We automate test halls for electricity meters, and our first two customers are waiting for vehicles.
We need a low driverless cart that follows magnetic tape and passes meter trays sideways to test benches from a two-lane roller deck.

1. Volume: 60 a year, the first five in use within four months.
2. Load: one 600 x 400 mm tray of up to 50 kg in each lane, given or taken at either side, and held in transit.
3. Benches: two conveyors, 590 mm between centres, 655 mm above the floor, taking trays short edge first. They end 400 mm from the tape's centre line and overhang from 550 mm up. Our carrying height may change by 2 mm at most with load.
4. Both trays handed over within 8 s.
5. Speed: 0.7 m/s loaded, both ways, on slopes up to 2%. There is no room to turn round.
6. Size: at most 1,900 long, 950 wide and 850 mm high. Loaded, at most 400 kg, for the goods lift.
7. Already installed: 50 mm tape; 13.56 MHz floor tags 356 mm beside it; optical links 581 mm up at each bench's middle; 24 V charging brushes 83 and 117 mm up, 250 mm from that middle, pressing with 40 N.
8. Four hours' driving between charges. One person can change the energy store.
9. Safety to ISO 3691-4, among walking people. Without power it stops and keeps its trays, yet can be pushed by hand.
10. Abuse: a hand pulling 200 N on the top of the tray guides; a tray running on with 500 N.
11. Indoors, dry, 5 to 35 °C.
12. Cost: 14,000 euros each to make, with under 10,000 euros of tooling.
13. Our shop cuts, bends, machines, prints and welds. Suppliers cast, forge, mould, form, extrude, coat and make circuit boards.

## Design

**What the hall asks of the cart**

I allow 250 kg for the cart and 100 kg for trays, so the drives are sized for 350 kg. Slope and rolling take (0.02 + 0.02) x 350 x 9.81 = 137 N, and starting at 0.3 m/s² takes 105 N. That is 242 N, or 12 N m at each of two 200 mm wheels.

**Running both ways under the benches**

1. *Two driven wheels in the middle, casters at the corners.* A steered drive at one end leads one way and trails the other. Equal tracking would need one at each end, so four motors for two. With the wheels midway, the cart drives alike both ways, and each end has its own tape sensor, scanner and bumper.

2. *Wide body, narrow deck.* The benches overhang from 550 mm, so the body fills its width only up to 520. Above that the deck frame is 750 mm across, and the rails and load stops end 380 from the middle, 20 short of the conveyors. Only the optical links, between the lanes, reach 395.

3. *Right-angle gearmotors.* Each side has 255 mm between the middle and the wheel. In line, gearhead (90), motor with brake and encoder (158), and coupling with bearings (145) need 393. Turned, the motor lies along the tape. The 200 W motor gives 0.64 x 40 x 0.8 = 20 N m, with 30 at peak, against 12. The coupling is rated at 21, and at 42 for peaks such as the brake's 32.

**Constant height, yet wheels that grip**

4. *The body stands rigidly on four casters, and the drives are sprung.* A sprung body that sinks only 2 mm under 100 kg needs 490 N/mm, or 82 at each of six wheels. Over a 7 mm dip the body follows by a third, so a driven wheel would lose 82 x 7 x 2/3 = 380 of its 410 N. Instead each drive hangs on an arm with its pivot 400 mm from the wheel. A 13.5 N/mm spring, 570 mm from the pivot, gives 420 N. With the arm's weight that is about 745 N at the wheel, and 555 N when it has dropped 7 mm. Starting then needs friction of 242 / 1,110 = 0.22.

5. *Welded drive bracket, machined afterwards.* The jaw coupling wants both shafts in line. The cheeks are cut thick, welded, then faced, and both are bored from one side. Two 6205 bearings, 40 mm between centres, carry the overhung wheel.

**Passing the trays**

6. *Eight 50 mm rollers a lane, at 90 mm pitch.* In transit a 600 mm tray rests on at least six. Guides 438 mm apart leave 19 mm each side of it, and flare by 20 degrees at the mouths. One chain from one 60 W gearmotor drives each lane. A motor in every roller would mean sixteen motors for two, against the cost aim. Moving a tray takes about (490 x 0.1 + 50 x 0.6) x 0.025 = 2 N m, and the motor gives 6.

7. *Load stops that rise by springs.* Two springs lift each stop with 25 N against about 6 N of weight and 5 N to back-drive the actuator, so loss of power cages the trays. Lowering needs at most 43 N, and the actuator gives 50.

**People in the way**

8. *Scanner at speed, bumper when docking.* Each 32 N m wheel brake gives 320 N. Stopping from 0.79 m/s takes 0.17 m plus 0.10 m of delay, inside a 0.5 m field. At a bench the field shrinks and speed is held under 0.15 m/s. The cart then stops in 26 mm of the bumper's 40. The brakes are spring-applied, with a latching hand release for pushing.

**Covers and energy at this price**

9. *Vacuum-formed ABS noses.* Moulding tools for a nose over 800 mm wide would break the tooling limit, and hand-laid glass fibre takes more labour. Forming needs simple tools and a draft of 1.5 degrees. ABS also lets the radio out: the bay's doors, floor and top are metal, so the antenna sits in the front nose.

10. *Two 12 V, 75 Ah AGM batteries.* Lithium would save much of their 48 kg, but the lift limit doesn't require it and the price aim speaks against it. Half of 1,800 Wh at about 170 W gives 5 hours. They sit in a drawer with the fuse on the plus pole, and slide out on acetal runners to a trolley.

**Making**

- Chassis: 40 x 40 x 2.5 steel tube, welded, then drilled from templates so that weld distortion doesn't move the holes. The floor and top plate float in 9 mm holes.
- Deck frame, brackets, tray and panel: laser-cut and bent sheet, which needs no tools at 60 a year. Doors, floor, top plate, skirts and roller channels are aluminium to save mass.
- Tray guides: 4 mm stainless, flared on the brake.
- Axles, housings, sprocket heads and end cups: turned.
- Load stop guides and tape sensor housings: milled acetal.
- Bought: gearmotors, wheels, casters, bearings, chain, actuators, scanners, switches and controls.

**Leads**

- Drive leads hang in a loop from each arm and rise through grommets in the bay floor. The left drive's leads cross it in clips.
- Each end and each lane has a junction box. The deck's trunks and lane motor leads drop through one 30 mm hole.

**Assembly and service**

1. Weld, drill and coat the chassis; fit floor and runners.
2. Build each arm with its drive on the bench; hang it from below.
3. Fit tape sensors, scanners, bumpers and casters; set the switches at the bumpers' flanks by gauge.
4. Fit the wired panel, skirts and top plate.
5. Build the deck on a bench. Rollers drop into notches, which a keeper shuts. Bolt it down with four M10 screws.
6. Fit noses, battery drawer and doors.
7. A wheel comes off in place: jack the cart, remove the door and skirt, undo one M10 screw.

**Check against the brief**

1. Volume and first five: no hard tooling stands in the way; the date is to be proved.
2. Trays: met; 438 mm lanes, open at both sides, with a stop at each mouth.
3. Benches: met at 590 and 655 mm. The 2 mm is to be measured, as tyres and frame give a little. So is the steering, which has only 5 mm to spare where the optical links pass the conveyors.
4. Handover: stops down 1 s, 722 mm from the far stop at 0.196 m/s, with a start at 0.6 m/s², 3.8 s, stops up 1 s: 5.8 s. Met if the conveyors run as fast, which is to be asked of the buyer.
5. Speed: met; 75 rpm gives 0.79 m/s, and torque suffices at 2%.
6. Size: met at 1,683 x 847 x 770 mm. Mass: estimated at 220 kg empty, and 350 loaded even if the cart takes the 250 allowed; to be weighed.
7. Installed equipment: met in place; eight Hall sensors span 140 mm over the tape, the tag reader sits 356 mm out, the optical links 581 mm up, the charging pads 83 and 117. Two brushes at 40 N bend the 2 mm skirt with 80 x 70 / (190 x 2² / 6) = 44 MPa, against a yield of 160; its give is to be tested.
8. Four hours: about 5 worked; to be tested. Battery change: nothing to lift, and the drawer's 52 kg or so slide at 52 x 9.81 x 0.3 = 153 N; to be tried by one person with the trolley, which isn't designed yet.
9. Safety: missed as long as a thin finger reaches the side of the rollers' chain; the rest is to be tested. Full braking needs friction of 640 / 1,490 = 0.43, and more with the wheels low, so dust lengthens the stop. The scanner's field, and the docking speed that suits the bumper's 40 mm, must be set from stops measured loaded and downhill on a dusty floor with the wheels low, before the cart drives among people. Power loss: met in transit by brakes and springs; a tray caught halfway through a mouth isn't caged. It lies on cart and bench, and can't drop while the wheel brakes hold. Once they are released the cart can roll from under it, so a sign on the bay floor in front of each hand lever says: first roll the tray fully onto the deck or the bench. Pushing: the brakes release by hand, but the force to turn the 40:1 gearheads is to be measured.
10. Hand: 200 N at a guide's end puts 236 N on one bracket. With the pull 5 mm under the top edge, 236 N x 38.5 mm over 16 x 5² / 6 gives 136 MPa at its slot. The inner guides' bracket has 236 N x 96.5 mm over 33.4 x 5² / 6, or 164 MPa, at its screw; 304 yields at 205. The 3 mm flange beneath is to be proved by a pull test. Tray: 250 N x 70 mm on each 12 mm rod gives 103 MPa; the whole stop is to be tested.
11. Environment: the bearings are sealed; the bay has vents but no fan, so its heat at 35 °C is to be tested.
12. Cost: not costed, nor are the three forming tools; quotes must settle both limits before release. Formed covers, sheet work, AGM batteries and one motor a lane serve it.
13. Shop: met; we cut, bend, machine and weld, and suppliers form covers and springs, coat, and make the boards.

A trade-off I accept: large sheets are deburred by hand.

Still open: four unsprung casters rock on an uneven floor as a tray comes on, which counts against the 2 mm. The buyer must say how even it is at the benches; if it isn't enough, one pair of casters needs a rocking beam.

Not accepted: a thin finger can still touch a sprocket's smooth rim or the side of the seated chain, though no tooth. Before release, the finger guard must close in round the rollers, with openings worked out from ISO 13857. Its upper half must be a separate piece, put on once the rollers have dropped in. Still to be worked out are those openings and the guard's ends: it stops 16 mm short of the outer rollers' axes, and in the flared mouths it must keep under the trays. The model doesn't have this closer, two-piece guard.

design.py (build123d, millimetres) builds the pieces and their assembly, and ends with product, the parts list, where each made piece names the folder of its shop programs. Its other words: bodies: what moves as one, the first standing still; joins: how the copies of a body hold; joints: a tree, each at 0 in the pose drawn; stops: copies that meet at the end of a range; couples: gears, screws, belts and cables; followers: pushed along until they touch; rolls: how it runs on the floor; springs: their two ends; cables: drawn only; order: each copy with the way it comes from, and how far; show: about six seconds of the product at work; along: threaded on before the wire is fixed; carries: the load of its use; yearly: how many are made in a year; spec: the ratings, loads, sizes and flows of such a product; drives: what moves each axis; tools: tool points with their payload. Part 1 of 6:

FILE: design.py
"""Tape-guided AGV with a two-lane roller deck. x runs across, y along the tape, z up.
The vehicle is alike after a half turn: sizes are given for the end at -y and the drive at +x."""
import math
from functools import cache

from build123d import *


# Skin
NOSE_Y, SEAM_Y = 510, 500  # where the nose's arcs begin; where it meets the doors
SKIN, DRAFT, BOND, SEAM_GAP = 3, 1.5, 0.2, 0.5  # formed ABS wall, its glue lines and its trim
SHELL_A, SHELL_B, SHELL_R = 411, 231, 170  # half width, bulge and corner radius at the lower edge
SHELL_Z, BODY_TOP, SHELL_EDGE = 240, 520, 12
LIP_T = 8
BAND_Z, BAND_TOP, BAND_EDGE = 161, SHELL_Z - LIP_T, 5
BAND_A, BAND_B, BAND_CORNER = 414, 233, 0.74  # corner radius as a share of the bulge
BAND_SIDE = 0.03  # share of the scoop's depth that is left at the sides
# Depth and height of the scoop; its back wall lies behind the scanner's axis, so that the view is free to both sides
BAND_SCOOP = [(0, 146), (0.2, 158), (2, 169), (10, 178), (25, 180.5), (50, 181.5), (100, 183), (150, 184.5), (178, 188), (193, 198), (198, 217), (199, 244)]
WINDOW_W, WINDOW_Y = 140, 607  # scanner window in the scoop
BAND_SCREWS = [(-330, -519), (-130, -524), (130, -524), (330, -519)]
BUMPER_Z, BUMPER_CREASE, BUMPER_TOP, BUMPER_DRAFT = 35, 111, 150, 1
BUMPER_A, BUMPER_B, BUMPER_R = 414, 330, 280  # at the crease
LEDGE_A, LEDGE_B, LEDGE_R, LEDGE_W = 406, 236, 186, 22  # where the slope ends in a flat ledge
BUMPER_EDGE = 9
BULKHEAD_T, BULKHEAD_W, BULKHEAD_SCREW_Z = 10, 70, (262, 450)
BUTTON_X, BUTTON_Y, BEACON_X, BEACON_Y = 282, 624, 171, 662
PANEL_HOLE = 22.3  # IEC 60947-5-1 mounting hole
SCREEN_Y, SCREEN_W, SCREEN_L, SCREEN_T = 666, 128, 88, 4
SCREEN_CUT, SCREEN_HOLES, SWITCH_X = (100, 70), (114, 74), 24
LEAN = math.tan(math.radians(DRAFT))
ANTENNA, ANTENNA_Z = (22, 115, 4), 320  # the radio's antenna stands inside the front nose, whose ABS lets the waves out
ANTENNA_Y = NOSE_Y + SHELL_B - SKIN - BOND - (ANTENNA_Z - SHELL_Z) * LEAN

# Chassis
TUBE, TUBE_WALL, TUBE_R = 40, 2.5, 5
FRAME_X, LOW_Z, HIGH_Z = 356, 190, 498  # centre lines of the rails
MID_Y, CROSS_Y, POST_Y = 100, 400, SEAM_Y - TUBE / 2  # cross tubes and posts
FRAME_UNDER, FRAME_OVER = LOW_Z - TUBE / 2, LOW_Z + TUBE / 2
PLATE_T, END_T, PLATE_Y, PLATE_NOSE = 6, 5, 520, 325  # washers and feet; end plate
PLATE_TOP = FRAME_OVER + END_T
CROSS_HOLE_X, TOP_SCREW_Y, SKIRT_SCREW_Y = 185, 200, (-400, 0, 400)
DECK_POST_Y, DECK_POST_D, DECK_POST_WAY = 410, 28, 14
COVER_T, TOP_FLANGE_Z, GROMMET_HOLE = 2, 468, 30  # top plate and skirts
DOOR_T, DOOR_TOP, DOOR_GAP, DOOR_FLANGE_X = 2, 506, 2, 380
LATCH_Y, LATCH_Z, DOOR_PIN_X = 300, 487, 394
LATCH_SLOT, CATCH_SLOT = (20, 8.4), (24, 11)  # upright, in the door and in the top plate: they take up the height of the welded chassis
VENT, VENT_PITCH, VENT_Z = (70, 6), (90, 16), 400
PULL, PULL_DEPTH, PULL_Y, PULL_Z = (100, 36), 27, 250, 320  # finger pulls
SKIRT_X, SKIRT_Y, SKIRT_IN = 412, 466, 340
COLLECTOR_Y, COLLECTOR_Z, COLLECTOR_HOLES, COLLECTOR_GLAND = 250, 100, 70, 22
COLLECTOR, COLLECTOR_T, COLLECTOR_RAMP = (190, 70), 18, 45  # its pads stand 17 beyond the bumpers
READER_Y, READER_Z, READER_HOLES = 230, 67, 40  # tag reader
FLOOR_TOP, FLOOR_SCREW_Y = FRAME_OVER + COVER_T, 340  # the floor shuts the wheels off from batteries and panel
FLOOR_WAY_X, FLOOR_WAY_Y, LEVER_SLOT, STAY_WAY = 290, 215, (48, 26), 24
FOOT_X, FOOT_Z, FOOT_BACK, FOOT_FRONT = 364, 30, 468, 548  # jack feet

# Traction
WHEEL_D, WHEEL_W, WHEEL_X, TYRE_T, HUB_L = 200, 50, 280, 14, 30  # the short hub leaves its axle before the tyre meets the rail
HUB_X = WHEEL_X - (WHEEL_W - HUB_L) / 2
AXLE_Z = WHEEL_D / 2
GEAR_RATIO, GEAR, GEAR_FACE, GEAR_HOLES, GEAR_SPIGOT = 40, 90, 105, 72, 60
GEAR_SHAFT_D, GEAR_SHAFT_END = 18, 142
MOTOR_X = GEAR_FACE - GEAR / 2
MOTOR_D, MOTOR_END, BRAKE_D, BRAKE_END, ENCODER_D, ENCODER_END = 86, 145, 72, 177, 56, 203  # along -y
LEVER_Y, LEVER_Z, LEVER_L, LEVER_SWING = 165, 144, 110, 10  # brake release
LEVER_SIGN, SIGN_AHEAD, SIGN_Y = (50, 70, 1), 46, 192  # on the bay floor, in front of each lever as seen from the left door
BRACKET_T, CHEEK_HALF, BRACKET_HALF, CHEEK_X = 12, 52, 60, 186  # drive bracket
BRACKET_TOP = FRAME_UNDER - BRACKET_T
BRACKET_Z = BRACKET_TOP - BRACKET_T
HOUSING_D, HOUSING_FLANGE, HOUSING_FLANGE_T, HOUSING_L, HOUSING_LIP = 70, 104, 10, 64, 4
HOUSING_SCREWS = [(y, z) for y in (-41, 41) for z in (-15, 15)]
AXLE_D, BEARING_D, BEARING_W, SPACER_L = 25, 52, 15, 25  # 6205 bearings
AXLE_START, AXLE_STUB_D, AXLE_STUB_L, COLLAR_D = 160, 20, 25, 31
BEARING_X = (CHEEK_X + HOUSING_LIP, CHEEK_X + HOUSING_LIP + BEARING_W + SPACER_L)
SHAFT_GROOVE, BORE_GROOVE = (23.9, 1.3), (55, 2.15)  # DIN 471 for 25, DIN 472 for 52
KEY_W, KEY_H, KEY_L, KEY_DEPTH = 8, 7, 22, 4  # DIN 6885 A
STUB_KEY_W, STUB_KEY_L, STUB_KEY_DEPTH, STUB_KEY_X = 6, 20, 3.5, 172  # DIN 6885 A in the coupling
COUPLING_D, COUPLING_X, COUPLING_L, COUPLING_HUB = 40, 118, 66, 25
FIT = 0.02  # step of the press and slip fits
BENT_PLAY = 0.5  # a bent fork or channel is so much wider inside than what goes into it, until its screws draw it shut

ARM_X, ARM_Z, ARM_START, ARM_LAP = (GEAR_FACE + CHEEK_X + BRACKET_T) / 2, BRACKET_Z - TUBE / 2, 48, 120
ARM_SWING, SPRING_Y, TAIL_W = 1, 170, 56  # 7 mm up and down at the wheel
PIVOT_D, PIVOT_BORE, PIVOT_L, PIVOT_PLAY, PIVOT_SLEEVE, FORK_T = 16, 11, 76, 0.2, 24, 5
PIVOT_BUSH_D, PIVOT_BUSH_L, PIVOT_FLANGE_T = 18, 17, 1
PIVOT_SLEEVE_L = PIVOT_L - 2 * (PIVOT_PLAY + PIVOT_FLANGE_T)
FORK_W = PIVOT_L + BENT_PLAY + 2 * FORK_T
SEAT_T, SEAT_W, SEAT_LEG, SEAT_END, STAY_SLOT, BUFFER_D = 4, 76, 36, 202, (26, 14), 40  # the slot takes up the welded fork's skew, and the stay screw's head bridges it
DRIVE_SPRING_L = FRAME_OVER - SEAT_T - BRACKET_TOP
ARM_LIFT = round((CROSS_Y + SPRING_Y + 8) * math.sin(math.radians(ARM_SWING)), 1)  # at the stay screw's head
DRIVE_SPRING = dict(wire=5, outer=54, active_coils=4, free_length=79, fitted_length=DRIVE_SPRING_L)

# Ball bushes by shaft: outside, length, flange length, width and thickness, screw, holes
BUSHES = {12: (21, 57, 42, 27, 6, 4, [(-16, 0), (16, 0)])}

# Casters, tape sensors and scanners
CASTER_X, CASTER_Y, CASTER_H, CASTER_D, CASTER_W, CASTER_TRAIL = WHEEL_X, 360, 128, 100, 32, 38
CASTER_HOLES, BASE_W, BASE_L, BASE_T = (60, 80), 100, 110, 4
BASE_TOP = CASTER_H + BASE_T
SENSOR_Y, SENSOR_Z, SENSOR_L, SENSOR_W, SENSOR_H = 550, 22, 190, 36, 22  # housing
SENSOR_POCKET, SENSOR_FLOOR, SENSOR_SCREW_X = (164, 28), 7, 88
SENSOR_BOARD, SENSOR_BOARD_HOLES, SENSOR_PLUG_X, HALL_COUNT, HALL_PITCH = (160, 26), 120, -40, 8, 20
SENSOR_ARM_W, SENSOR_ARM_Y, SENSOR_ARM_END, SENSOR_ARM_SCREWS = 70, 508, 470, [(-20, -482), (20, -482)]
SCANNER, SCANNER_CASE, SCANNER_PLANE = (80, 80, 95), 45, 68  # a compact IEC 61496 type 3 scanner, and its scan plane above its base
SCAN_Z, SCAN_DIP = 198, 1.5  # the plane runs 11 to 13 over the scoop and is 165 high a metre before the bumper, under the lying 200 mm test piece of ISO 3691-4
SCANNER_Y, SCANNER_Z, SCANNER_SCREWS = 569, SCAN_Z - SCANNER_PLANE, [(-40, -508), (40, -508)]
SCANNER_HOLES, SCANNER_HOLE_Z, SCANNER_LEAD_Z = 44, 14, 38  # two tapped holes in each side, and its lead
SCANNER_SET, SCANNER_CHEEK = 3, (80, 30)  # the bracket's slots let it up and down by so much, which sets height and dip; length and height of its cheeks
BOX_X, BOX_Y, BOX_HOLES, BOX_H, PORT_H = 155, 450, 110, 24, 8  # junction box on the end plate
BOX_SIZE, BOX_PORTS = (124, 50), [(x, y) for y in (-12, 12) for x in range(-40, 41, 20)]
WAY_X, WAY_Y = 170, 494  # grommets in the end plate

# Bumper slides
ROD_X, ROD_Z, TAB_Y, BUMPER_TRAVEL = 280, 73, 680, 40
CARRIER_H, CARRIER_T, CARRIER_R, CARRIER_X, CARRIER_TAB, CARRIER_ROLL = 50, 5, 7, 235, 65, 27
REST_X, REST_Y, REST_T, REST_NOSE = 222, 720, 4, 11  # two arms catch the carrier's legs when a foot treads on the bumper
REST_UNDER, REST_ROOT = 158, (500, 475)  # an arm's lower edge at the chassis, and where its upper and lower edges turn down
REST_SLEEVE, REST_GAP, REST_SET = (14, 8.4, 14), 1, 3  # each has a sleeve that is set in a slot, 1 under the leg, so that the slide runs free
REST_Z = ROD_Z - CARRIER_H / 2 - REST_GAP - REST_SLEEVE[0] / 2
HANGER_T, HANGER_Z, HANGER_WEB, HANGER_TIP, HANGER_STOP = 4, 38, 44, 36, 23
DISC_D, DISC_T, SWITCH_RISE, SWITCH_L, PLUNGER_TRAVEL = 64, 5, 25, 34, 3
FLANK_Y, FLANK_BARREL, FLANK_TRAVEL = 532, 40, 8  # a push from the side bends the skin's free flank onto a switch
FLANK_GAP, FLANK_SET = 3, 6  # it is screwed in or out by up to 6 until a 3 mm gauge passes, and locked by a nut
FLANK_X = FOOT_X - FLANK_SET
ROD_END_Y = PLATE_Y - HANGER_T - BUSHES[12][4]
BUMPER_SPRING_L = TAB_Y - ROD_END_Y - BUSHES[12][1]
BUMPER_SPRING = dict(wire=1.2, outer=16, active_coils=22, free_length=165, fitted_length=BUMPER_SPRING_L)  # 15 N each

# Deck
SHEET, BEND_R = 3, 3
DECK_X, DECK_Z, TIER_Z, DECK_TOP = 375, 557, 605, 666
FLANGE_Y, WEB_Y, SIDE_FLANGE = 575, 548, 45
BOLT_Y, LOWER_BOLT_X, UPPER_BOLT_X = 563, (-348, -242, -94, 94, 242, 348), (-348, -94, 94, 348)
NOTCH_W, NOTCH_Z = 140, 596
WIRE_X, WIRE_Z, WIRE_HOLE = 175, 574, 12
CONDUIT = (9, 6, 42)  # from grommet to grommet, slit downward
TIE, TIE_T, TIE_X, BONDING = 30, 5, 368, (322, 547)  # the deck's bonding lead hangs from a screw in the near angle
TIE_CLIP_X, TIE_CLIP_W, TIE_CLIP_T, TIE_CLIP_Z = LOWER_BOLT_X[-2], 40, 1.5, 550  # two bright clips hook over the channel's edge and the angle's face
RAIL_Z, RAIL_TOP, RAIL_STRAIGHT, RAIL_X, FLARE = 668, 770, 315, 380, 20
RAIL_T, RAIL_CORNER, UPRIGHT_T = 4, 3, 5  # rails and brackets bear 200 N at the top edge
LANE_OUT, LANE_IN = 514, 76  # the rails' guiding faces
LANE_Y = (LANE_OUT + LANE_IN) / 2
MIDDLE_Y, MIDDLE_LIP, MIDDLE_SCREW, MIDDLE_WAY_X = 74, 28, (352, 58), (24, 220)
MOUTH_X, MOUTH_Z, MOUTH_GAP = 318, 648, 1.5  # in the flares the frame keeps under the trays, or behind the guiding face
BRACKET_X, RAIL_SLOT, RAIL_SLOT_Z, RAIL_BOLT_Z, UPRIGHT_W, UPRIGHT_TOP = 279, (36, 9), 740, 750, 25, 764
MIDDLE_BRACKET_Y, MIDDLE_BRACKET_W = 40, 40
BLOCK_W, BLOCK_FRONT, BLOCK_BACK, BLOCK_H, BLOCK_LIP, BLOCK_GROOVE = 56, 572, 525, 36, 8, (14, 10)
BLOCK_SCREW_X, BLOCK_SCREW_Y, FOOT_Y, SHOULDER_Z = 18, 533, 556, 722
EYE_W, EYE_Y, EYE_L, EYE_H, EYE_Z = 26, 551, 36, 48, 692
EYE_LENS, EYE_X, EYE_HOLE, EYE_SCREWS = 7, 328, 14, [(-563, EYE_Z), (-545, EYE_Z)]  # its lens lies off centre, behind a hole in the flare
SLOTTED_X, SLOTTED_W, SLOTTED_Z, SLOTTED_TOP, OIL_SLOT, OIL_SLOT_Z = (-BRACKET_X, 0, BRACKET_X), 92, 612, 665, (34, 10), 636
SLOTTED_SCREWS = [(x, z) for x in (-38, 38) for z in (618, 643)]
SOUNDER_X, SOUNDER_Z, SOUNDER_HOLES = 158, 630, (48, 24)
SOUNDER_LEAD_X, SLEEVE_D, SLEEVE_HEAD, SLEEVE_L = 171, 7, 9.6, 38  # keeps its lead off the chain
GUARD_SCREW_X = 28
BAR_T, BAR_TOP, BAR_X, STRIP_W, BAR_LEAD = 6, 655, 345, 24, 2  # axle bar, its keeper and the chain guard
CHEEK_IN, CHEEK_T, CHEEK_FRONT, GUARD_Z, CHEEK_TOP = 54, 10, 615, 523, 598  # drive guard
GUARD_FRONT, GUARD_T, GUARD_TOP, GUARD_LEDGE, GUARD_RECESS, ARCH_R, ARCH_HOLE = 612, 20, 582, 557, 8, 22, 13
SCALLOP_R, SCALLOP_DEPTH = 24, 4
CHEEK_SCREW_Z, GUARD_SIDE_SCREWS = (534, 545), [(-598, 557), (-598, 573)]
LINK_HOLES, LINK_T, LINK_GLAND, DECK_BOX_X = 40, 17, 8, 120  # optical link and each lane's junction box

# Rollers and chain
ROLLER_D, ROLLER_WALL, ROLLER_L, ROLLER_Z, ROLLER_PITCH, ROLLERS = 50, 1.5, 430, 630, 90, 8
ROLLER_X = [(k - (ROLLERS - 1) / 2) * ROLLER_PITCH for k in range(ROLLERS)]
PLUG_D, PLUG_L, RIM_T, NECK_D, HEAD_L, CUP_HOLE = 47.4, 12, 2, 31, 17, 22  # sprocket head and end cup
SPINDLE_D, SPINDLE_BODY, SPINDLE_END, SPINDLE_FLAT = 12, 14, 21.5, 10
FLAT_L, SPINDLE_SHIFT = (12.5, 6), 6.5  # flats at the sprocket's end and the other; the shift that frees a roller from the middle channel
SMALL_BEARING_D, SMALL_BEARING_W = 28, 8  # 6001 bearings
SPINDLE_PLAY = 0.2  # the axle slides in both inner rings, and each shoulder stands so far behind its ring
SPINDLE_SHOULDER = SPINDLE_END + SPINDLE_PLAY
SPINDLE_L = HEAD_L + ROLLER_L + RIM_T + 2 * (SPINDLE_END - SMALL_BEARING_W)
HEAD_Y = LANE_OUT + HEAD_L
CHAIN_PITCH, CHAIN_ROLLER, CHAIN_PLATE, CHAIN_INNER, CHAIN_OUTER, CHAIN_PIN = 9.525, 6.35, 8.2, 5.72, 10.8, 13.5  # ISO 606 06B-1
TEETH, TOOTH_W, TIP_D, CHAIN_Y = 14, 5.3, 46.5, 527
TOOTH_RELIEF = (1.2, 4.7)  # ISO 606 side relief on both faces: its width at the tip, and its height
PITCH_R = CHAIN_PITCH / 2 / math.sin(math.pi / TEETH)
LANE_MOTOR_Z, LANE_MOTOR_D, LANE_MOTOR_L, LANE_MOTOR_PCD, LANE_BOSS, LANE_SHAFT = 557, 56, 154, 44, 32, 12
IDLER_X, IDLER_Z, IDLER_RISE, IDLER_FRONT = 50, 563, 16, 532  # the rise takes up 30 mm of chain, 2%
SHOE_X, SHOE_Z, SHOE_D, SHOE_L = 270, 619, 40, 20  # two shoes hold the chain's return run under the rollers' sprockets
BEARER_Y, BEARER_Z, BEARER_TOP, BEARER_FLANGE = 511, 526, 598, 30  # the finger guard on it lies 5 under the rollers
APRON_X, APRON_Y, APRON_TOP = 357, 566, 550  # the bearer's wings, which close the chain's room under the deck
FLAG, FLAG_T, IDLER_COVER_SCREWS = (56, 20), 8, [(-30, -BOLT_Y), (30, -BOLT_Y)]  # idler nut and cover
FINGER_CORNER, FINGER_RELIEF = 12, 32  # from 12 under a roller's axis, the finger guard's notches narrow at 45 degrees to 32
FINGER_GAP, FINGER_BACK, FINGER_SCREWS = 2, 2, [(-180, -496), (0, -496), (180, -496)]  # the finger guard lies behind the rail's face and under the trays

# Load stops
STOP_X, STOP_IN, STOP_OUT, STOP_L, STOP_LEG, STOP_TOP, STOP_TRAVEL = 356, 342, 380, 240, 20, 690, 40  # lowered, its legs leave a finger's 25 mm
ACTUATOR_D, ACTUATOR_Z, ACTUATOR_TOP, ACTUATOR_HOLES = 20, 524, 638, 30
STOP_ROD_D, STOP_ROD_Y, STOP_ROD_L, STOP_GUIDE, GUIDE_HOLES = 12, 70, 124, (26, 46), 32
STOP_UNDER = STOP_TOP - SHEET
STOP_SPRING_L = STOP_UNDER - TIER_Z
STOP_SPRING = dict(wire=1.1, outer=16, active_coils=20, free_length=137, fitted_length=STOP_SPRING_L)  # 12 N each raised, 21 N lowered

# Batteries and panel
BATTERY, BATTERY_POLE, BATTERY_GAP = (168, 260, 210), (50, 100), 8  # 12 V 75 Ah; there is room for cases of 176 x 264 x 216
BATTERY_X = (BATTERY[0] + BATTERY_GAP) / 2
TRAY_Y, TRAY_LIP, TRAY_FRONT, TRAY_NOSE, TIE_ROD_X, TIE_ROD_L = 136, 25, 376, (150, 115), 183, 240  # the tray is a drawer
HANDLE, HAND_SLOT, PLUG_X, PLUG_SIZE, PLUG_HOLES = (240, 70), (110, 30), -260, (50, 90, 26), 64
RUNNER_T, RUNNER_RIB, RUNNER_Y, RUNNER_L, RUNNER_RAMP = 8, 18, (86, 137.5, 148), 598, 30  # inner edge, rib and outer edge
RUNNER_X, RUNNER_SINK = (CROSS_HOLE_X - FRAME_X) / 2, 14  # the heads lie 0.3 under the running face
TRAY_Z = FLOOR_TOP + RUNNER_T
BATTERY_Z = TRAY_Z + COVER_T
BATTERY_TOP = BATTERY_Z + BATTERY[2]
POLE_D, POLE_H, PLUS_POLE = 18, 8, (BATTERY_X + BATTERY_POLE[0], -BATTERY_POLE[1])  # each has an M6 thread
FUSE, FUSE_GAP, FUSE_LINK_T = (70, 30, 20), 12, 3  # the main fuse lies on the lid, and its link is screwed to the plus pole
PANEL_X, PANEL_Y, PANEL_Z, PANEL_TOP, PANEL_RIM = 240, 440, 232, 468, 16
MOUNT_Z, MOUNT_D = (310, 400), 20  # rubber mounts at the posts, which steady it
PANEL_FEET, PANEL_SOLE = [(225, -135), (225, 135)], 26  # two more under its lower rim bear its weight
DIN_Z, DIN_Y, DIN_SCREW_Y = 400, (-410, 255), (-402, -80, 246)  # EN 60715 rail 35 x 7.5
# On the rail: middle along y, width, height, depth
DIN_UNITS = {"PLC": ([-342], 130, 90, 62), "Radio": ([-258], 30, 90, 70), "Safety controller": ([-205], 68, 98, 112), "Converter": ([-148], 40, 90, 92),
             "Logic breaker": ([-111], 18, 82, 70), "Lane driver": ([-72, -22], 45, 80, 60), "Terminal block": ([55], 96, 50, 42), "Contactor": ([130, 178, 226], 45, 78, 86)}
RADIO_SOCKET_D, RADIO_SOCKET_L, RADIO_SOCKET_OUT = 6.35, 10, 40  # RP-SMA, on top of the radio
DRIVER_Y, DRIVER_Z, DRIVER_HOLES = (-30, 130), 285, 112
ISOLATOR_AT, ISOLATOR_HOLES = (330, 400), 56
CUTOFF_AT, SOCKET_AT, SMALL_HOLES = (-138, 285), (-385, 285), 56  # battery guard and charging socket
BOARD_AT, BOARD, BOARD_T, BOARD_R, STANDOFF_L = (-260, 290), (150, 84), 1.6, 4, 10
BOARD_HOLES = [(x, y) for x in (-70, 0, 70) for y in (-37, 37)]
BOARD_PLUGS = {"supply": (66, 0), "enable": (-66, 0), "inputs": (34, 33), "outputs": (34, -33), "brakes": (-34, -33)}

# Cable clips: under the top plate, along the panel and across the body; on the floor, for the left drive's leads
LOFT_X, LOFT_CLIP, LOFT_CLIP_Y, REAR_RUN_Y, TUBE_CLIP, FLOOR_RUN_Y = 195, (38, 26), (-262, -140, 62, 210), 300, (24, 11), 250
BATTERY_RUN_Y, DRAWER_DROP_Y = 170, -70  # the vehicle's battery leads rise beside the drawer's way; the drawer's plus lead drops beside its plug
CROSS_CLIPS = [(100, 0), (-95, REAR_RUN_Y), (60, REAR_RUN_Y)] + [(x, BATTERY_RUN_Y) for x in (-190, -40, 110)]
BAR_CLIP, BAR_CLIP_X, BAR_CLIP_Z = 9, (-135, -55), BATTERY_TOP + 12  # that lead lies in two clips on the clamp bar's side
TUBE_CLIPS = [(x, FLOOR_RUN_Y) for x in range(-150, 151, 100)]

# Fasteners by thread: ISO 273 clearance, pitch, heads and keys
CLEAR = {3: 3.4, 4: 4.5, 5: 5.5, 6: 6.6, 8: 9, 10: 11}
PITCH = {3: 0.5, 4: 0.7, 5: 0.8, 6: 1, 8: 1.25, 10: 1.5}
CAP_HEAD = {3: (5.5, 2.5), 4: (7, 3), 5: (8.5, 4), 6: (10, 5), 8: (13, 6), 10: (16, 8)}
BUTTON_HEAD = {3: (5.7, 2), 4: (7.6, 2.5), 5: (9.5, 3), 6: (10.5, 4), 8: (14, 5)}
FLANGE = {4: 9.4, 5: 11.8, 6: 13.6}  # ISO 7380-2
FLOAT = {5: 7.5, 6: 9, 10: 12}  # holes that let a cover or the deck float on the welded chassis
HEAD_WAY = {5: 14, 6: 12, 10: 18}  # holes that a head passes through; the M5's is flanged and floats
LOCK_NUTS = {4: (7, 3.2, 6.6, 5), 5: (8, 4.7, 7.5, 6.2), 6: (10, 5.2, 9.4, 7), 8: (13, 6.8, 12.2, 9.2), 10: (16, 8.4, 15, 11.4)}  # flats and their height, collar and whole height
THIN_NUT = (18, 6)  # ISO 4035 M12 x 1: flats and height
ROD_WASHER, REST_WASHER = (18, 6.4, 1.6), (16, 8.4, 1.6)  # ISO 7093 M6 and ISO 7089 M8
CLINCH = {4: (5.4, 7.9, 2), 6: (8.7, 11, 4)}  # hole, body and its height
CLINCH_HOLE = CLINCH[6][0]
SUNK_HEAD = 13.44  # ISO 10642 M6
RIVET_HOLE, RIVET_SINK, RIVET_L, RIVET_THREAD = 9, 11, 11.2, 6.5  # countersunk M6 rivet nut
GROMMET_BORE = {WIRE_HOLE: 8, GROMMET_HOLE: 24}
OPERATOR_DEEP, CONTACTS_DEEP = 16, 47  # 22 mm switches, behind the panel's front
SCREW_SLEEVE, SLEEVE_WAY = (9, 6.4), 12  # steel sleeves that take an M6 screw's pull through acetal, and the floor's holes for them
INSERT_HOLE, LEAD = 6, 0.5  # M5 insert, lead-in chamfer

UP, DOWN, RIGHT, LEFT, FRONT, BACK = (0, 0, 1), (0, 0, -1), (1, 0, 0), (-1, 0, 0), (0, -1, 0), (0, 1, 0)
ON_BASE = (Align.CENTER, Align.CENTER, Align.MIN)
SIDES = (-1, 1)


# ---------------------------------------------------------------- features
def grid(w, h, x=0, y=0):
    return [(x + i * w / 2, y + j * h / 2) for i in SIDES for j in SIDES]


def facing(points, way):
    """A place at each point with its z axis along way; on an upright face its y axis points up."""
    return [Location(Plane(p, x_dir=RIGHT if abs(way[2]) > 0.5 else (-way[1], way[0], 0), z_dir=way)) for p in points]


def boss(points, way, d, length, mode=Mode.ADD):
    with Locations(*facing(points, way)):
        Cylinder(d / 2, length, align=ON_BASE, mode=mode)


def drill(points, way, d, depth):
    boss(points, way, d, depth, Mode.SUBTRACT)


def tap(points, way, d, depth):
    """A blind thread, with its core hole three pitches deeper."""
    drill(points, way, d, depth)
    drill(points, way, d - PITCH[d], depth + 3 * PITCH[d])


def rivet_hole(points, way):
    """A countersunk hole for a rivet nut in a tube's wall."""
    drill(points, way, RIVET_HOLE, TUBE_WALL)
    with Locations(*facing(points, way)):
        Cone(RIVET_SINK / 2, RIVET_HOLE / 2, (RIVET_SINK - RIVET_HOLE) / 2, align=ON_BASE, mode=Mode.SUBTRACT)


def slot(points, way, size, depth, turn=0):
    for place in facing(points, way):
        extrude(place * Rot(0, 0, turn) * slot_outline(*size), amount=depth, mode=Mode.SUBTRACT)


def slot_outline(length, width):
    with BuildSketch() as outline:
        SlotOverall(length, width)
    return outline.face()


def block(xs, ys, zs, mode=Mode.ADD):
    with Locations((sum(xs) / 2, sum(ys) / 2, sum(zs) / 2)):
        Box(abs(xs[1] - xs[0]), abs(ys[1] - ys[0]), abs(zs[1] - zs[0]), mode=mode)


def polygon(points):
    with BuildSketch() as outline:
        with BuildLine():
            Polyline(*points, close=True)
        make_face()
    return outline.sketch


def bent(points, t, r):
    """The section of a bent sheet: one face runs through points, and the metal lies to their left. r is the inside radius, or one for each bend."""
    face, radii = [Vector(p) for p in points], r if isinstance(r, list) else [r] * len(points)
    ways = [(b - a).normalized() for a, b in zip(face, face[1:])]
    left = [Vector(-w.Y, w.X) for w in ways]
    mitres = [left[0], *((a + b) / (1 + a.dot(b)) for a, b in zip(left, left[1:])), left[-1]]
    back = [p + m * t for p, m in zip(face, mitres)]
    with BuildSketch() as section:
        add(polygon(face + back[::-1]))
        for k in range(1, len(face) - 1):
            inner, outer = (back[k], face[k]) if ways[k - 1].cross(ways[k]).Z > 0 else (face[k], back[k])
            fillet(section.vertices().sort_by_distance(inner)[0], radii[k - 1])
            fillet(section.vertices().sort_by_distance(outer)[0], radii[k - 1] + t)
    return section.sketch


def turned(profile):
    """A round piece about z from its half section of (radius, z)."""
    with BuildPart() as piece:
        with BuildSketch(Plane.XZ):
            add(polygon(profile))
        revolve(axis=Axis.Z)
    return piece.part


def ring(outer, inner, length):
    with BuildPart() as piece:
        Cylinder(outer / 2, length, align=ON_BASE)
        Hole(inner / 2)
    return piece.part


def front_radius(a, b, r):
    return ((a - r) ** 2 + b * b - r * r) / (2 * (b - r))


def oval(a, b, r, straight=60):
    """Two three-centred noses back to back, as they are formed: half width a, bulge b, corner radius r."""
    big = front_radius(a, b, r)
    turn = math.atan2(a - r, big - b)
    x, y = big * math.sin(turn), b - big + big * math.cos(turn)
    with BuildSketch() as plan:
        with BuildLine():
            ThreePointArc((-x, -y), (0, -b), (x, -y))
            RadiusArc((x, -y), (a, 0), -r)
            RadiusArc((-a, 0), (-x, -y), -r)
            Line((a, 0), (a, straight))
            Line((-a, 0), (-a, straight))
            mirror(about=Plane.XZ.offset(-straight))
        make_face()
    return plan.sketch


def side_x(z):
    """The body's half width at a height."""
    return SHELL_A - (z - SHELL_Z) * LEAN


# ---------------------------------------------------------------- nose and bumper; their origin lies under the start of the arcs
SEAM = Plane.XZ.offset(SEAM_Y + SEAM_GAP - NOSE_Y)
SHELL_HOLES = [(s * x, NOSE_Y - y) for s in SIDES for x, y in ((BUTTON_X, BUTTON_Y), (BEACON_X, BEACON_Y))]
SCREEN_SCREWS = grid(*SCREEN_HOLES, 0, -SCREEN_Y)


@cache
def shell_form(wall=0, below=0):
    grow = below * LEAN - wall
    with BuildPart() as form:
        with BuildSketch(Plane.XY.offset(SHELL_Z - below)):
            add(oval(SHELL_A + grow, SHELL_B + grow, SHELL_R + grow))
        extrude(amount=BODY_TOP - SHELL_Z + below - wall, taper=DRAFT)
        fillet(form.edges().group_by(Axis.Z)[-1], SHELL_EDGE - wall)
    return form.part


def make_nose_shell():
    with BuildPart() as shell:
        add(shell_form())
        add(shell_form(SKIN, SKIN), mode=Mode.SUBTRACT)
        split(bisect_by=SEAM)
        split(bisect_by=Plane.XY.offset(SHELL_Z + BOND / 2))
        drill([(x, y, BODY_TOP) for x, y in SHELL_HOLES], DOWN, PANEL_HOLE, 2 * SKIN)
        drill([(x, y + NOSE_Y, BODY_TOP) for x, y in SCREEN_SCREWS], DOWN, CLEAR[4], 2 * SKIN)
        with BuildSketch(Plane.XY.offset(BODY_TOP)):
            with Locations((0, NOSE_Y - SCREEN_Y)):
                RectangleRounded(*SCREEN_CUT, 5)
        extrude(amount=-2 * SKIN, mode=Mode.SUBTRACT)
    return shell.part


def scoop_rows(wall, count=34):
    """Height, half width, bulge and corner radius of the band's sections, evenly spaced along the scoop and a wall inside its face."""
    with BuildLine() as scoop:
        Spline(*BAND_SCOOP)
    fine, slant = [scoop.line @ (k / 400) for k in range(401)], math.cos(math.radians(60))

    def reach(z):
        """How far the face stands out to the side, to the front and across the corner."""
        p, q = next(((p, q) for p, q in zip(fine, fine[1:]) if q.Y >= z), fine[-2:])
        depth, lean = p.X + (q.X - p.X) * (z - p.Y) / (q.Y - p.Y), (z - BAND_Z) * LEAN
        a, b = BAND_A - BAND_SIDE * depth - lean, BAND_B - depth - lean
        return a, b, a * slant + b * BAND_CORNER * (1 - slant)

    rows, turns = [], [math.radians(t) for t in range(0, 91, 2)]
    for k in range(count + 1):
        z = (scoop.line @ (k / count)).Y - wall * (scoop.line % (k / count)).X
        a, b, across = (min(v) for v in zip(*([r - wall * math.cos(t) for r in reach(z + wall * math.sin(t))] for t in turns)))
        rows.append((z, a, b, (across - a * slant) / (1 - slant)))
    return rows


@cache
def band_form(wall=0):
    with BuildPart() as form:
        for z, *plan in scoop_rows(wall):
            with BuildSketch(Plane.XY.offset(z)):
                add(oval(*plan))
        loft()
        split(bisect_by=Plane.XY.offset(BAND_TOP - wall), keep=Keep.BOTTOM)
        fillet(form.faces().sort_by(Axis.Z)[-1].edges(), BAND_EDGE - wall)
    return form.part


def make_scanner_band():
    with BuildPart() as band:
        add(band_form())
        split(bisect_by=Plane.XY.offset(BAND_Z))
        add(band_form(SKIN), mode=Mode.SUBTRACT)
        split(bisect_by=SEAM)
        with BuildSketch(Plane.XY.offset(BAND_TOP)):
            RectangleRounded(WINDOW_W, 2 * (WINDOW_Y - NOSE_Y), 8)
        extrude(amount=BAND_Z - BAND_TOP, mode=Mode.SUBTRACT)
        drill([(x, y + NOSE_Y, BAND_TOP) for x, y in BAND_SCREWS], DOWN, CLEAR[5], 2 * SKIN)
    return band.part


def make_lip_plate():
    with BuildPart() as lip:
        with BuildSketch(Plane.XY.offset(BAND_TOP)):
            add(oval(SHELL_A, SHELL_B, SHELL_R))
        extrude(amount=LIP_T)
        split(bisect_by=SEAM)
        drill([(x, y + NOSE_Y, BAND_TOP) for x, y in BAND_SCREWS], UP, INSERT_HOLE, LIP_T)
    return lip.part


def make_bulkhead():  # its edge is dressed to the formed wall and bedded in adhesive
    top, under = BODY_TOP - SKIN - BOND, HIGH_Z - TUBE
    with BuildPart() as bulkhead:
        with BuildSketch(Plane.XZ) as outline:
            add(polygon([(s * (side_x(z) - SKIN - BOND), z) for s, z in ((-1, SHELL_Z), (1, SHELL_Z), (1, top), (-1, top))]))
            fillet(outline.vertices().group_by(Axis.Y)[-1], SHELL_EDGE - SKIN)
            with Locations((0, SHELL_Z)):
                RectangleRounded(2 * (SHELL_A - BULKHEAD_W), 2 * (under - SHELL_Z), 40, mode=Mode.SUBTRACT)
        extrude(amount=-BULKHEAD_T)
        drill([(s * FRAME_X, 0, z) for s in SIDES for z in BULKHEAD_SCREW_Z], BACK, INSERT_HOLE, BULKHEAD_T)
    return bulkhead.part


def make_switch_plate():  # at the far end
    with BuildPart() as plate:
        with BuildSketch():
            RectangleRounded(SCREEN_W, SCREEN_L, 5)
        extrude(amount=COVER_T)
        drill([(x, y, 0) for x, y in grid(*SCREEN_HOLES)], UP, CLEAR[4], COVER_T)
        drill([(s * SWITCH_X, 0, 0) for s in SIDES], UP, PANEL_HOLE, COVER_T)
    return plate.part


def bumper_rim(z, wall):
    """Half width, bulge and corner radius of the bumper's upright rim at a height."""
    grow = (BUMPER_CREASE - z) * math.tan(math.radians(BUMPER_DRAFT)) - wall
    return BUMPER_A + grow, BUMPER_B + grow, BUMPER_R + grow


@cache
def bumper_form(wall=0, below=0):
    rise = BUMPER_TOP - BUMPER_CREASE
    side, nose = math.atan2(BUMPER_A - LEDGE_A, rise), math.atan2(BUMPER_B - LEDGE_B, rise)
    crease, top = BUMPER_CREASE - wall * math.tan(nose / 2), BUMPER_TOP - wall
    in_side, in_nose = (wall * (1 - math.sin(t)) / math.cos(t) for t in (side, nose))
    rows = [(BUMPER_Z - below, bumper_rim(BUMPER_Z - below, wall)), (crease, bumper_rim(crease, wall)),
            (top, (LEDGE_A - in_side, LEDGE_B - in_nose, LEDGE_R - in_nose))]
    with BuildPart() as form:
        for z, plan in rows:
            with BuildSketch(Plane.XY.offset(z)):
                add(oval(*plan))
        loft(ruled=True)
        for z in (crease, top):
            fillet([e for e in form.edges() if all(abs(v.Z - z) < 0.001 for v in e.vertices())], BUMPER_EDGE - wall)
    return form.part


LEDGE_OPENING = (LEDGE_A - LEDGE_W, LEDGE_B - LEDGE_W, LEDGE_R - LEDGE_W)


def make_bumper_skin():
    with BuildPart() as skin:
        add(bumper_form())
        add(bumper_form(SKIN, SKIN), mode=Mode.SUBTRACT)
        with BuildSketch(Plane.XY.offset(BUMPER_TOP)):  # open above, to slide past the chassis
            add(oval(*LEDGE_OPENING))
        extrude(amount=2 * SKIN, both=True, mode=Mode.SUBTRACT)
        split(bisect_by=Plane.XZ.offset(1))
    return skin.part


def make_bumper_carrier():  # a strip rolled to the nose, with a tab for each rod
    a, b, r = bumper_rim(ROD_Z + CARRIER_H / 2, SKIN + BOND)
    radius, tab = front_radius(a, b, r), NOSE_Y - TAB_Y - ROD_WASHER[2] - CARRIER_T
    roll = math.radians(CARRIER_ROLL)
    apex = radius - b - radius / math.cos(roll)
    half = [(CARRIER_X, apex + CARRIER_X * math.tan(roll)), (CARRIER_X, tab), (CARRIER_X + CARRIER_TAB, tab)]
    with BuildPart() as carrier:
        with BuildSketch(Plane.XY.offset(ROD_Z)):
            add(bent([(-x, y) for x, y in half[::-1]] + [(0, apex)] + half, CARRIER_T, [CARRIER_R, CARRIER_R, radius - CARRIER_T, CARRIER_R, CARRIER_R]))
        extrude(amount=CARRIER_H / 2, both=True)
        drill([(s * ROD_X, tab, ROD_Z) for s in SIDES], BACK, CLEAR[6], CARRIER_T)
    return carrier.part


SCANNER_SEAT = Pos(0, -SCANNER_Y, SCANNER_Z) * Rot(SCAN_DIP, 0, 0)
SCANNER_TAPS = [((s * SCANNER[0] / 2, i * SCANNER_HOLES / 2, SCANNER_HOLE_Z), s) for s in SIDES for i in SIDES]
SCANNER_FIXINGS = [SCANNER_SEAT * Pos(s * SHEET, 0, 0) * facing([at], (s, 0, 0))[0] for at, s in SCANNER_TAPS]


def make_scanner_bracket():  # its web shuts the window behind the scanner, which is clamped between two slotted cheeks
    web, wide, (long, high) = -PLATE_Y - BEND_R - SHEET, SCANNER[0] / 2, SCANNER_CHEEK
    low = SCANNER_Z + SCANNER_HOLE_Z - high / 2
    shoulder = low + high + 2 * SHEET
    with BuildPart() as bracket:
        with BuildSketch(Plane.YZ):
            add(bent([(web + SHEET, shoulder), (web + SHEET, PLATE_TOP), (-SEAM_Y + 2, PLATE_TOP)], SHEET, BEND_R))
        extrude(amount=WINDOW_W / 2 - 2, both=True)
        with BuildSketch(Plane.XY.offset(low)):
            add(bent([(-wide, web - long), (-wide, web), (wide, web), (wide, web - long)], SHEET, BEND_R))
        extrude(amount=high, dir=UP)
        fillet(bracket.edges().filter_by(Axis.X).group_by(Axis.Y)[0], 5)
        block((BEND_R - wide, wide - BEND_R), (web, web + SHEET), (low, shoulder))
        drill([(x, y, PLATE_TOP) for x, y in SCANNER_SCREWS], UP, CLEAR[5], SHEET)
        slot([place.position for place in SCANNER_FIXINGS[:2]], RIGHT, (CLEAR[4] + 2 * SCANNER_SET, CLEAR[4]), 2 * (wide + SHEET), 90)
    return bracket.part


# ---------------------------------------------------------------- side covers
DECK_POSTS = grid(2 * FRAME_X, 2 * DECK_POST_Y)
TOP_SCREWS = grid(2 * FRAME_X, 2 * TOP_SCREW_Y) + grid(2 * CROSS_HOLE_X, 2 * POST_Y)
OUTWARD = (math.cos(math.radians(DRAFT)), 0, math.sin(math.radians(DRAFT)))
INWARD = tuple(-v for v in OUTWARD)
LATCHES = [(side_x(LATCH_Z), s * LATCH_Y, LATCH_Z) for s in SIDES]
PULLS = [(side_x(PULL_Z), s * PULL_Y, PULL_Z) for s in SIDES]


def make_top_plate():
    with BuildPart() as plate:
        with BuildSketch(Plane.XZ):
            add(bent([(s * (side_x(z) - DOOR_T), z) for s, z in ((1, TOP_FLANGE_Z), (1, BODY_TOP), (-1, BODY_TOP), (-1, TOP_FLANGE_Z))], COVER_T, SHELL_EDGE - 2 * COVER_T))
        extrude(amount=SEAM_Y - 1, both=True)
        drill([(x, y, BODY_TOP) for x, y in DECK_POSTS], DOWN, DECK_POST_WAY, COVER_T)
        drill([(x, y, BODY_TOP) for x, y in TOP_SCREWS], DOWN, FLOAT[6], COVER_T)
        drill([(0, 0, BODY_TOP)], DOWN, GROMMET_HOLE, COVER_T)
        for s in SIDES:
            slot([(s * x, y, z) for x, y, z in LATCHES], (s * INWARD[0], 0, INWARD[2]), CATCH_SLOT, 3 * COVER_T, 90)
    return plate.part

def make_side_door():
    with BuildPart() as door:
        with BuildSketch(Plane.XZ):
            add(bent([(DOOR_FLANGE_X, FRAME_UNDER), (side_x(FRAME_UNDER), FRAME_UNDER), (side_x(DOOR_TOP), DOOR_TOP)], DOOR_T, DOOR_T))
        extrude(amount=SEAM_Y - DOOR_GAP, both=True)
        slot(LATCHES, INWARD, LATCH_SLOT, 2 * DOOR_T, 90)
        slot(PULLS, INWARD, PULL, 2 * DOOR_T)
        drill([(DOOR_PIN_X, s * LATCH_Y, FRAME_UNDER) for s in SIDES], UP, CLEAR[6], DOOR_T)
        with BuildSketch(Plane((side_x(VENT_Z), 0, VENT_Z), x_dir=BACK, z_dir=OUTWARD)):
            with GridLocations(*VENT_PITCH, 4, 4):
                SlotOverall(*VENT)
        extrude(amount=2 * DOOR_T, both=True, mode=Mode.SUBTRACT)
    return door.part


def make_skirt():
    with BuildPart() as skirt:
        with BuildSketch(Plane.XZ):
            add(bent([(SKIRT_X, BUMPER_Z), (SKIRT_X, FRAME_UNDER), (SKIRT_IN, FRAME_UNDER)], COVER_T, COVER_T))
        extrude(amount=SKIRT_Y, both=True)
        drill([(FRAME_X, y, FRAME_UNDER) for y in SKIRT_SCREW_Y], DOWN, CLEAR[6], COVER_T)
        drill([(DOOR_PIN_X, s * LATCH_Y, FRAME_UNDER) for s in SIDES], DOWN, 6, COVER_T)  # M6 clinch studs
    return skirt.part


COLLECTOR_SCREWS = [(COLLECTOR_Y + s * COLLECTOR_HOLES / 2, COLLECTOR_Z) for s in SIDES]


def make_collector_skirt():
    with BuildPart() as skirt:
        add(make_skirt())
        drill([(SKIRT_X, y, z) for y, z in COLLECTOR_SCREWS], LEFT, CLEAR[5], COVER_T)
        drill([(SKIRT_X, COLLECTOR_Y, COLLECTOR_Z)], LEFT, COLLECTOR_GLAND + 1, COVER_T)
    return skirt.part


# ---------------------------------------------------------------- welded chassis; its tubes are drilled from one template a face after welding
HALF = TUBE / 2
POST_L = HIGH_Z - HALF - PLATE_TOP
READER_SCREW_Y = [-READER_Y + s * READER_HOLES / 2 for s in SIDES]
BOX_SCREWS = [(BOX_X + s * BOX_HOLES / 2, -BOX_Y) for s in SIDES]


def square_tube(plane, length):
    with BuildPart() as tube:
        with BuildSketch(plane):
            RectangleRounded(TUBE, TUBE, TUBE_R)
            RectangleRounded(TUBE - 2 * TUBE_WALL, TUBE - 2 * TUBE_WALL, TUBE_R - TUBE_WALL, mode=Mode.SUBTRACT)
        extrude(amount=length / 2, both=True)
    return tube.part


def make_lower_rail():
    with BuildPart() as rail:
        add(square_tube(Plane.XZ, 2 * SEAM_Y))
        rivet_hole([(0, y, -HALF) for y in SKIRT_SCREW_Y], UP)
        rivet_hole([(-HALF, y, 0) for y in READER_SCREW_Y], RIGHT)
        rivet_hole([(0, s * y, HALF) for s in SIDES for y in (MID_Y, FLOOR_SCREW_Y)], DOWN)
    return rail.part


def make_upper_rail():
    with BuildPart() as rail:
        add(square_tube(Plane.XZ, 2 * SEAM_Y))
        drill([(0, s * DECK_POST_Y, HALF) for s in SIDES], DOWN, FLOAT[10], TUBE_WALL)
        drill([(0, s * DECK_POST_Y, -HALF) for s in SIDES], UP, HEAD_WAY[10], TUBE_WALL)
        rivet_hole([(0, s * TOP_SCREW_Y, HALF) for s in SIDES], DOWN)
    return rail.part


def make_cross_tube():
    with BuildPart() as tube:
        add(square_tube(Plane.YZ, 2 * FRAME_X - TUBE))
        rivet_hole([(s * CROSS_HOLE_X, 0, HALF) for s in SIDES], DOWN)
    return tube.part


def make_corner_post():
    middle = PLATE_TOP + POST_L / 2
    with BuildPart() as post:
        add(square_tube(Plane.XY, POST_L))
        drill([(0, -HALF, z - middle) for z in BULKHEAD_SCREW_Z], BACK, FLOAT[5], TUBE_WALL)
        drill([(0, HALF, z - middle) for z in BULKHEAD_SCREW_Z], FRONT, HEAD_WAY[5], TUBE_WALL)
        rivet_hole([(0, HALF, z - middle) for z in MOUNT_Z], FRONT)
    return post.part


def make_end_plate():
    wide, back = FRAME_X + HALF, HALF - CROSS_Y
    half = [(wide, back), (wide, -SEAM_Y), (PLATE_NOSE + HALF, -SEAM_Y), (PLATE_NOSE, -PLATE_Y)]
    with BuildPart() as plate:
        with BuildSketch(Plane.XY.offset(FRAME_OVER)):
            add(polygon(half + [(-x, y) for x, y in half[::-1]]))
        extrude(amount=END_T, dir=UP)
        drill([(s * WAY_X, -WAY_Y, FRAME_OVER) for s in SIDES], UP, GROMMET_HOLE, END_T)
        drill([(x, y, FRAME_OVER) for x, y in SCANNER_SCREWS + SENSOR_ARM_SCREWS], UP, 5, END_T)
        drill([(x, y, FRAME_OVER) for x, y in BOX_SCREWS], UP, 4, END_T)
    return plate.part


def make_bumper_hanger():  # origin on the rod's axis at the front face; its rear leg ends the travel
    rear = PLATE_Y - ROD_END_Y + DISC_T + BUMPER_TRAVEL + HANGER_T
    outer, _, _, _, _, screw, holes = BUSHES[12]
    with BuildPart() as hanger:
        with BuildSketch(Plane.XY.offset(HANGER_Z - ROD_Z)):
            add(bent([(-HANGER_STOP, rear), (-HANGER_WEB, rear), (-HANGER_WEB, 0), (HANGER_TIP, 0)], HANGER_T, HANGER_T))
        extrude(amount=FRAME_OVER - HANGER_Z, dir=UP)
        drill([(0, 0, 0)], BACK, outer + 0.2, HANGER_T)
        drill([(x, 0, z) for x, z in holes], BACK, screw, HANGER_T)
        drill([(0, 0, SWITCH_RISE)], BACK, 12, HANGER_T)  # M12 x 1 for the limit switch
    return hanger.part


def make_bumper_rest():  # stands on edge under the end plate and hooks under the cross tube
    tube, low, high = -CROSS_Y - HALF, REST_Z - REST_SET - REST_NOSE, REST_Z + REST_SET + REST_NOSE
    front, back = -REST_Y - REST_NOSE, -REST_Y + REST_NOSE
    with BuildPart() as rest:
        with BuildSketch(Plane.YZ) as outline:
            add(polygon([(tube + TUBE, REST_UNDER), (tube + TUBE, FRAME_UNDER), (tube, FRAME_UNDER), (tube, FRAME_OVER), (-REST_ROOT[0], FRAME_OVER),
                         (front, high), (front, low), (back, low), (-REST_ROOT[1], REST_UNDER)]))
            fillet([v for v in outline.vertices() if v.X < -NOSE_Y and v.Y < REST_UNDER], REST_NOSE)
        extrude(amount=REST_T / 2, both=True)
        slot([(-REST_T / 2, -REST_Y, REST_Z)], RIGHT, (CLEAR[8] + 2 * REST_SET, CLEAR[8]), REST_T, 90)
    return rest.part


def make_jack_foot():  # a toe jack lifts the vehicle here, between skirt and bumper; it also carries a flank switch
    switch = ROD_Z + SWITCH_RISE
    with BuildPart() as foot:
        with BuildSketch(Plane.YZ):
            add(polygon([(-FOOT_BACK, FOOT_Z), (-FOOT_BACK, FRAME_UNDER), (-SEAM_Y, FRAME_UNDER), (-FOOT_FRONT, switch + 14), (-FOOT_FRONT, switch - 14), (-SEAM_Y, FOOT_Z)]))
        extrude(amount=PLATE_T / 2, both=True)
        drill([(-PLATE_T / 2, -FLANK_Y, switch)], RIGHT, 12, PLATE_T)  # M12 x 1
    return foot.part


def make_caster_base():  # origin on the swivel's axis; its legs hook under the cross tube
    tube, top = CASTER_Y - CROSS_Y + HALF, FRAME_OVER - TUBE_R
    with BuildPart() as base:
        with BuildSketch(Plane.XZ):
            add(bent([(-BASE_W / 2, top), (-BASE_W / 2, CASTER_H), (BASE_W / 2, CASTER_H), (BASE_W / 2, top)], BASE_T, BASE_T))
        extrude(amount=BASE_L / 2, both=True)
        block((-BASE_W, BASE_W), (-BASE_L, tube), (FRAME_UNDER, top), Mode.SUBTRACT)
        with BuildSketch(Plane.YZ):
            add(polygon([(0, top), (BASE_L / 2, CASTER_H + 7 * BASE_T), (BASE_L / 2, top)]))
        extrude(amount=BASE_W, both=True, mode=Mode.SUBTRACT)
        drill([(x, y, CASTER_H) for x, y in grid(*CASTER_HOLES)], UP, CLEAR[8], BASE_T)
    return base.part


def make_pivot_fork():  # origin on the pivot; hangs under the cross tube
    wide, top = FORK_W / 2, FRAME_UNDER - ARM_Z
    with BuildPart() as fork:
        with BuildSketch(Plane.XZ):
            add(bent([(wide, -HALF), (wide, top), (-wide, top), (-wide, -HALF)], FORK_T, FORK_T))
        extrude(amount=HALF, both=True)
        fillet(fork.edges().filter_by(Axis.X).group_by(Axis.Z)[0], 12)
        drill([(-wide, 0, 0)], RIGHT, 10.2, 2 * wide)
    return fork.part


def make_spring_seat():
    with BuildPart() as seat:
        with BuildSketch(Plane.XZ.offset(MID_Y + HALF)):
            add(bent([(ARM_X + s * SEAT_W / 2, FRAME_OVER - drop) for s, drop in ((1, SEAT_LEG), (1, 0), (-1, 0), (-1, SEAT_LEG))], SEAT_T, SEAT_T))
        extrude(amount=SEAT_END - MID_Y - HALF, dir=FRONT)
        slot([(ARM_X, -SPRING_Y, FRAME_OVER)], DOWN, STAY_SLOT, SEAT_T, 90)
    return seat.part


RUNNER_SCREWS, TRAY_STOPS, TRAY_SCREWS = ([(x, s * MID_Y) for s in SIDES] for x in (-CROSS_HOLE_X, CROSS_HOLE_X, -FRAME_X))
FLOOR_SCREWS = grid(2 * FRAME_X, 2 * FLOOR_SCREW_Y) + [(FRAME_X, s * MID_Y) for s in SIDES]
FLOOR_WAYS = grid(2 * FLOOR_WAY_X, 2 * FLOOR_WAY_Y)[1:]


def make_bay_floor():
    with BuildPart() as floor:
        with BuildSketch(Plane.XY.offset(FRAME_OVER)):
            RectangleRounded(2 * (FRAME_X + HALF), 2 * (CROSS_Y - HALF - 1), 3)
        extrude(amount=COVER_T)
        drill([(x, y, FRAME_OVER) for x, y in FLOOR_SCREWS + RUNNER_SCREWS], UP, FLOAT[6], COVER_T)
        drill([(x, y, FRAME_OVER) for x, y in TRAY_STOPS + TRAY_SCREWS], UP, SLEEVE_WAY, COVER_T)  # the runners' sleeves stand on the rivet nuts
        drill([(x, y, FRAME_OVER) for x, y in PANEL_FEET], UP, CLEAR[6], COVER_T)
        drill([(x, y, FRAME_OVER) for x, y in FLOOR_WAYS], UP, GROMMET_HOLE, COVER_T)
        drill([(s * ARM_X, -s * SPRING_Y, FRAME_OVER) for s in SIDES], UP, STAY_WAY, COVER_T)
        slot([(s * MOTOR_X, -s * (LEVER_Y + 8), FRAME_OVER) for s in SIDES], UP, LEVER_SLOT, COVER_T, 90)
    return floor.part


def make_reader_bracket():
    face = FRAME_X - HALF
    with BuildPart() as bracket:
        with BuildSketch(Plane.XZ.offset(READER_Y)):
            add(bent([(face - SHEET, FRAME_OVER - 6), (face - SHEET, READER_Z), (DOOR_PIN_X, READER_Z)], SHEET, BEND_R))
        extrude(amount=READER_HOLES / 2 + 12, both=True)
        drill([(face, y, LOW_Z) for y in READER_SCREW_Y], LEFT, CLEAR[6], SHEET)
        drill([(FRAME_X, y, READER_Z) for y in READER_SCREW_Y], UP, CLEAR[4], SHEET)
    return bracket.part


# ---------------------------------------------------------------- drive unit and its swing arm
GEAR_SCREWS = grid(GEAR_HOLES, GEAR_HOLES, 0, AXLE_Z)


def make_bracket_top():  # carries both cheeks; it laps the arm's tube, and the spring stands on its tail
    wide, tail = ARM_X - GEAR_FACE, TAIL_W / 2
    half = [(tail, ARM_LAP), (wide, BRACKET_HALF), (wide, -BRACKET_HALF), (tail, -MID_Y), (tail, -SPRING_Y - tail)]
    with BuildPart() as top:
        with BuildSketch(Plane.XY.offset(BRACKET_Z)):
            add(polygon([(ARM_X + x, y) for x, y in half + [(-x, y) for x, y in half[::-1]]]))
        extrude(amount=BRACKET_T, dir=UP)
        fillet(top.edges().filter_by(Axis.Z), 12)
        drill([(ARM_X, -SPRING_Y, BRACKET_Z)], UP, 10, BRACKET_T)
    return top.part


ARM_L = CROSS_Y + HALF - ARM_START


def make_arm_tube():
    with BuildPart() as tube:
        add(square_tube(Plane.XZ, ARM_L))
        drill([(-HALF, ARM_L / 2 - HALF, 0)], RIGHT, PIVOT_SLEEVE + 0.2, TUBE)
    return tube.part
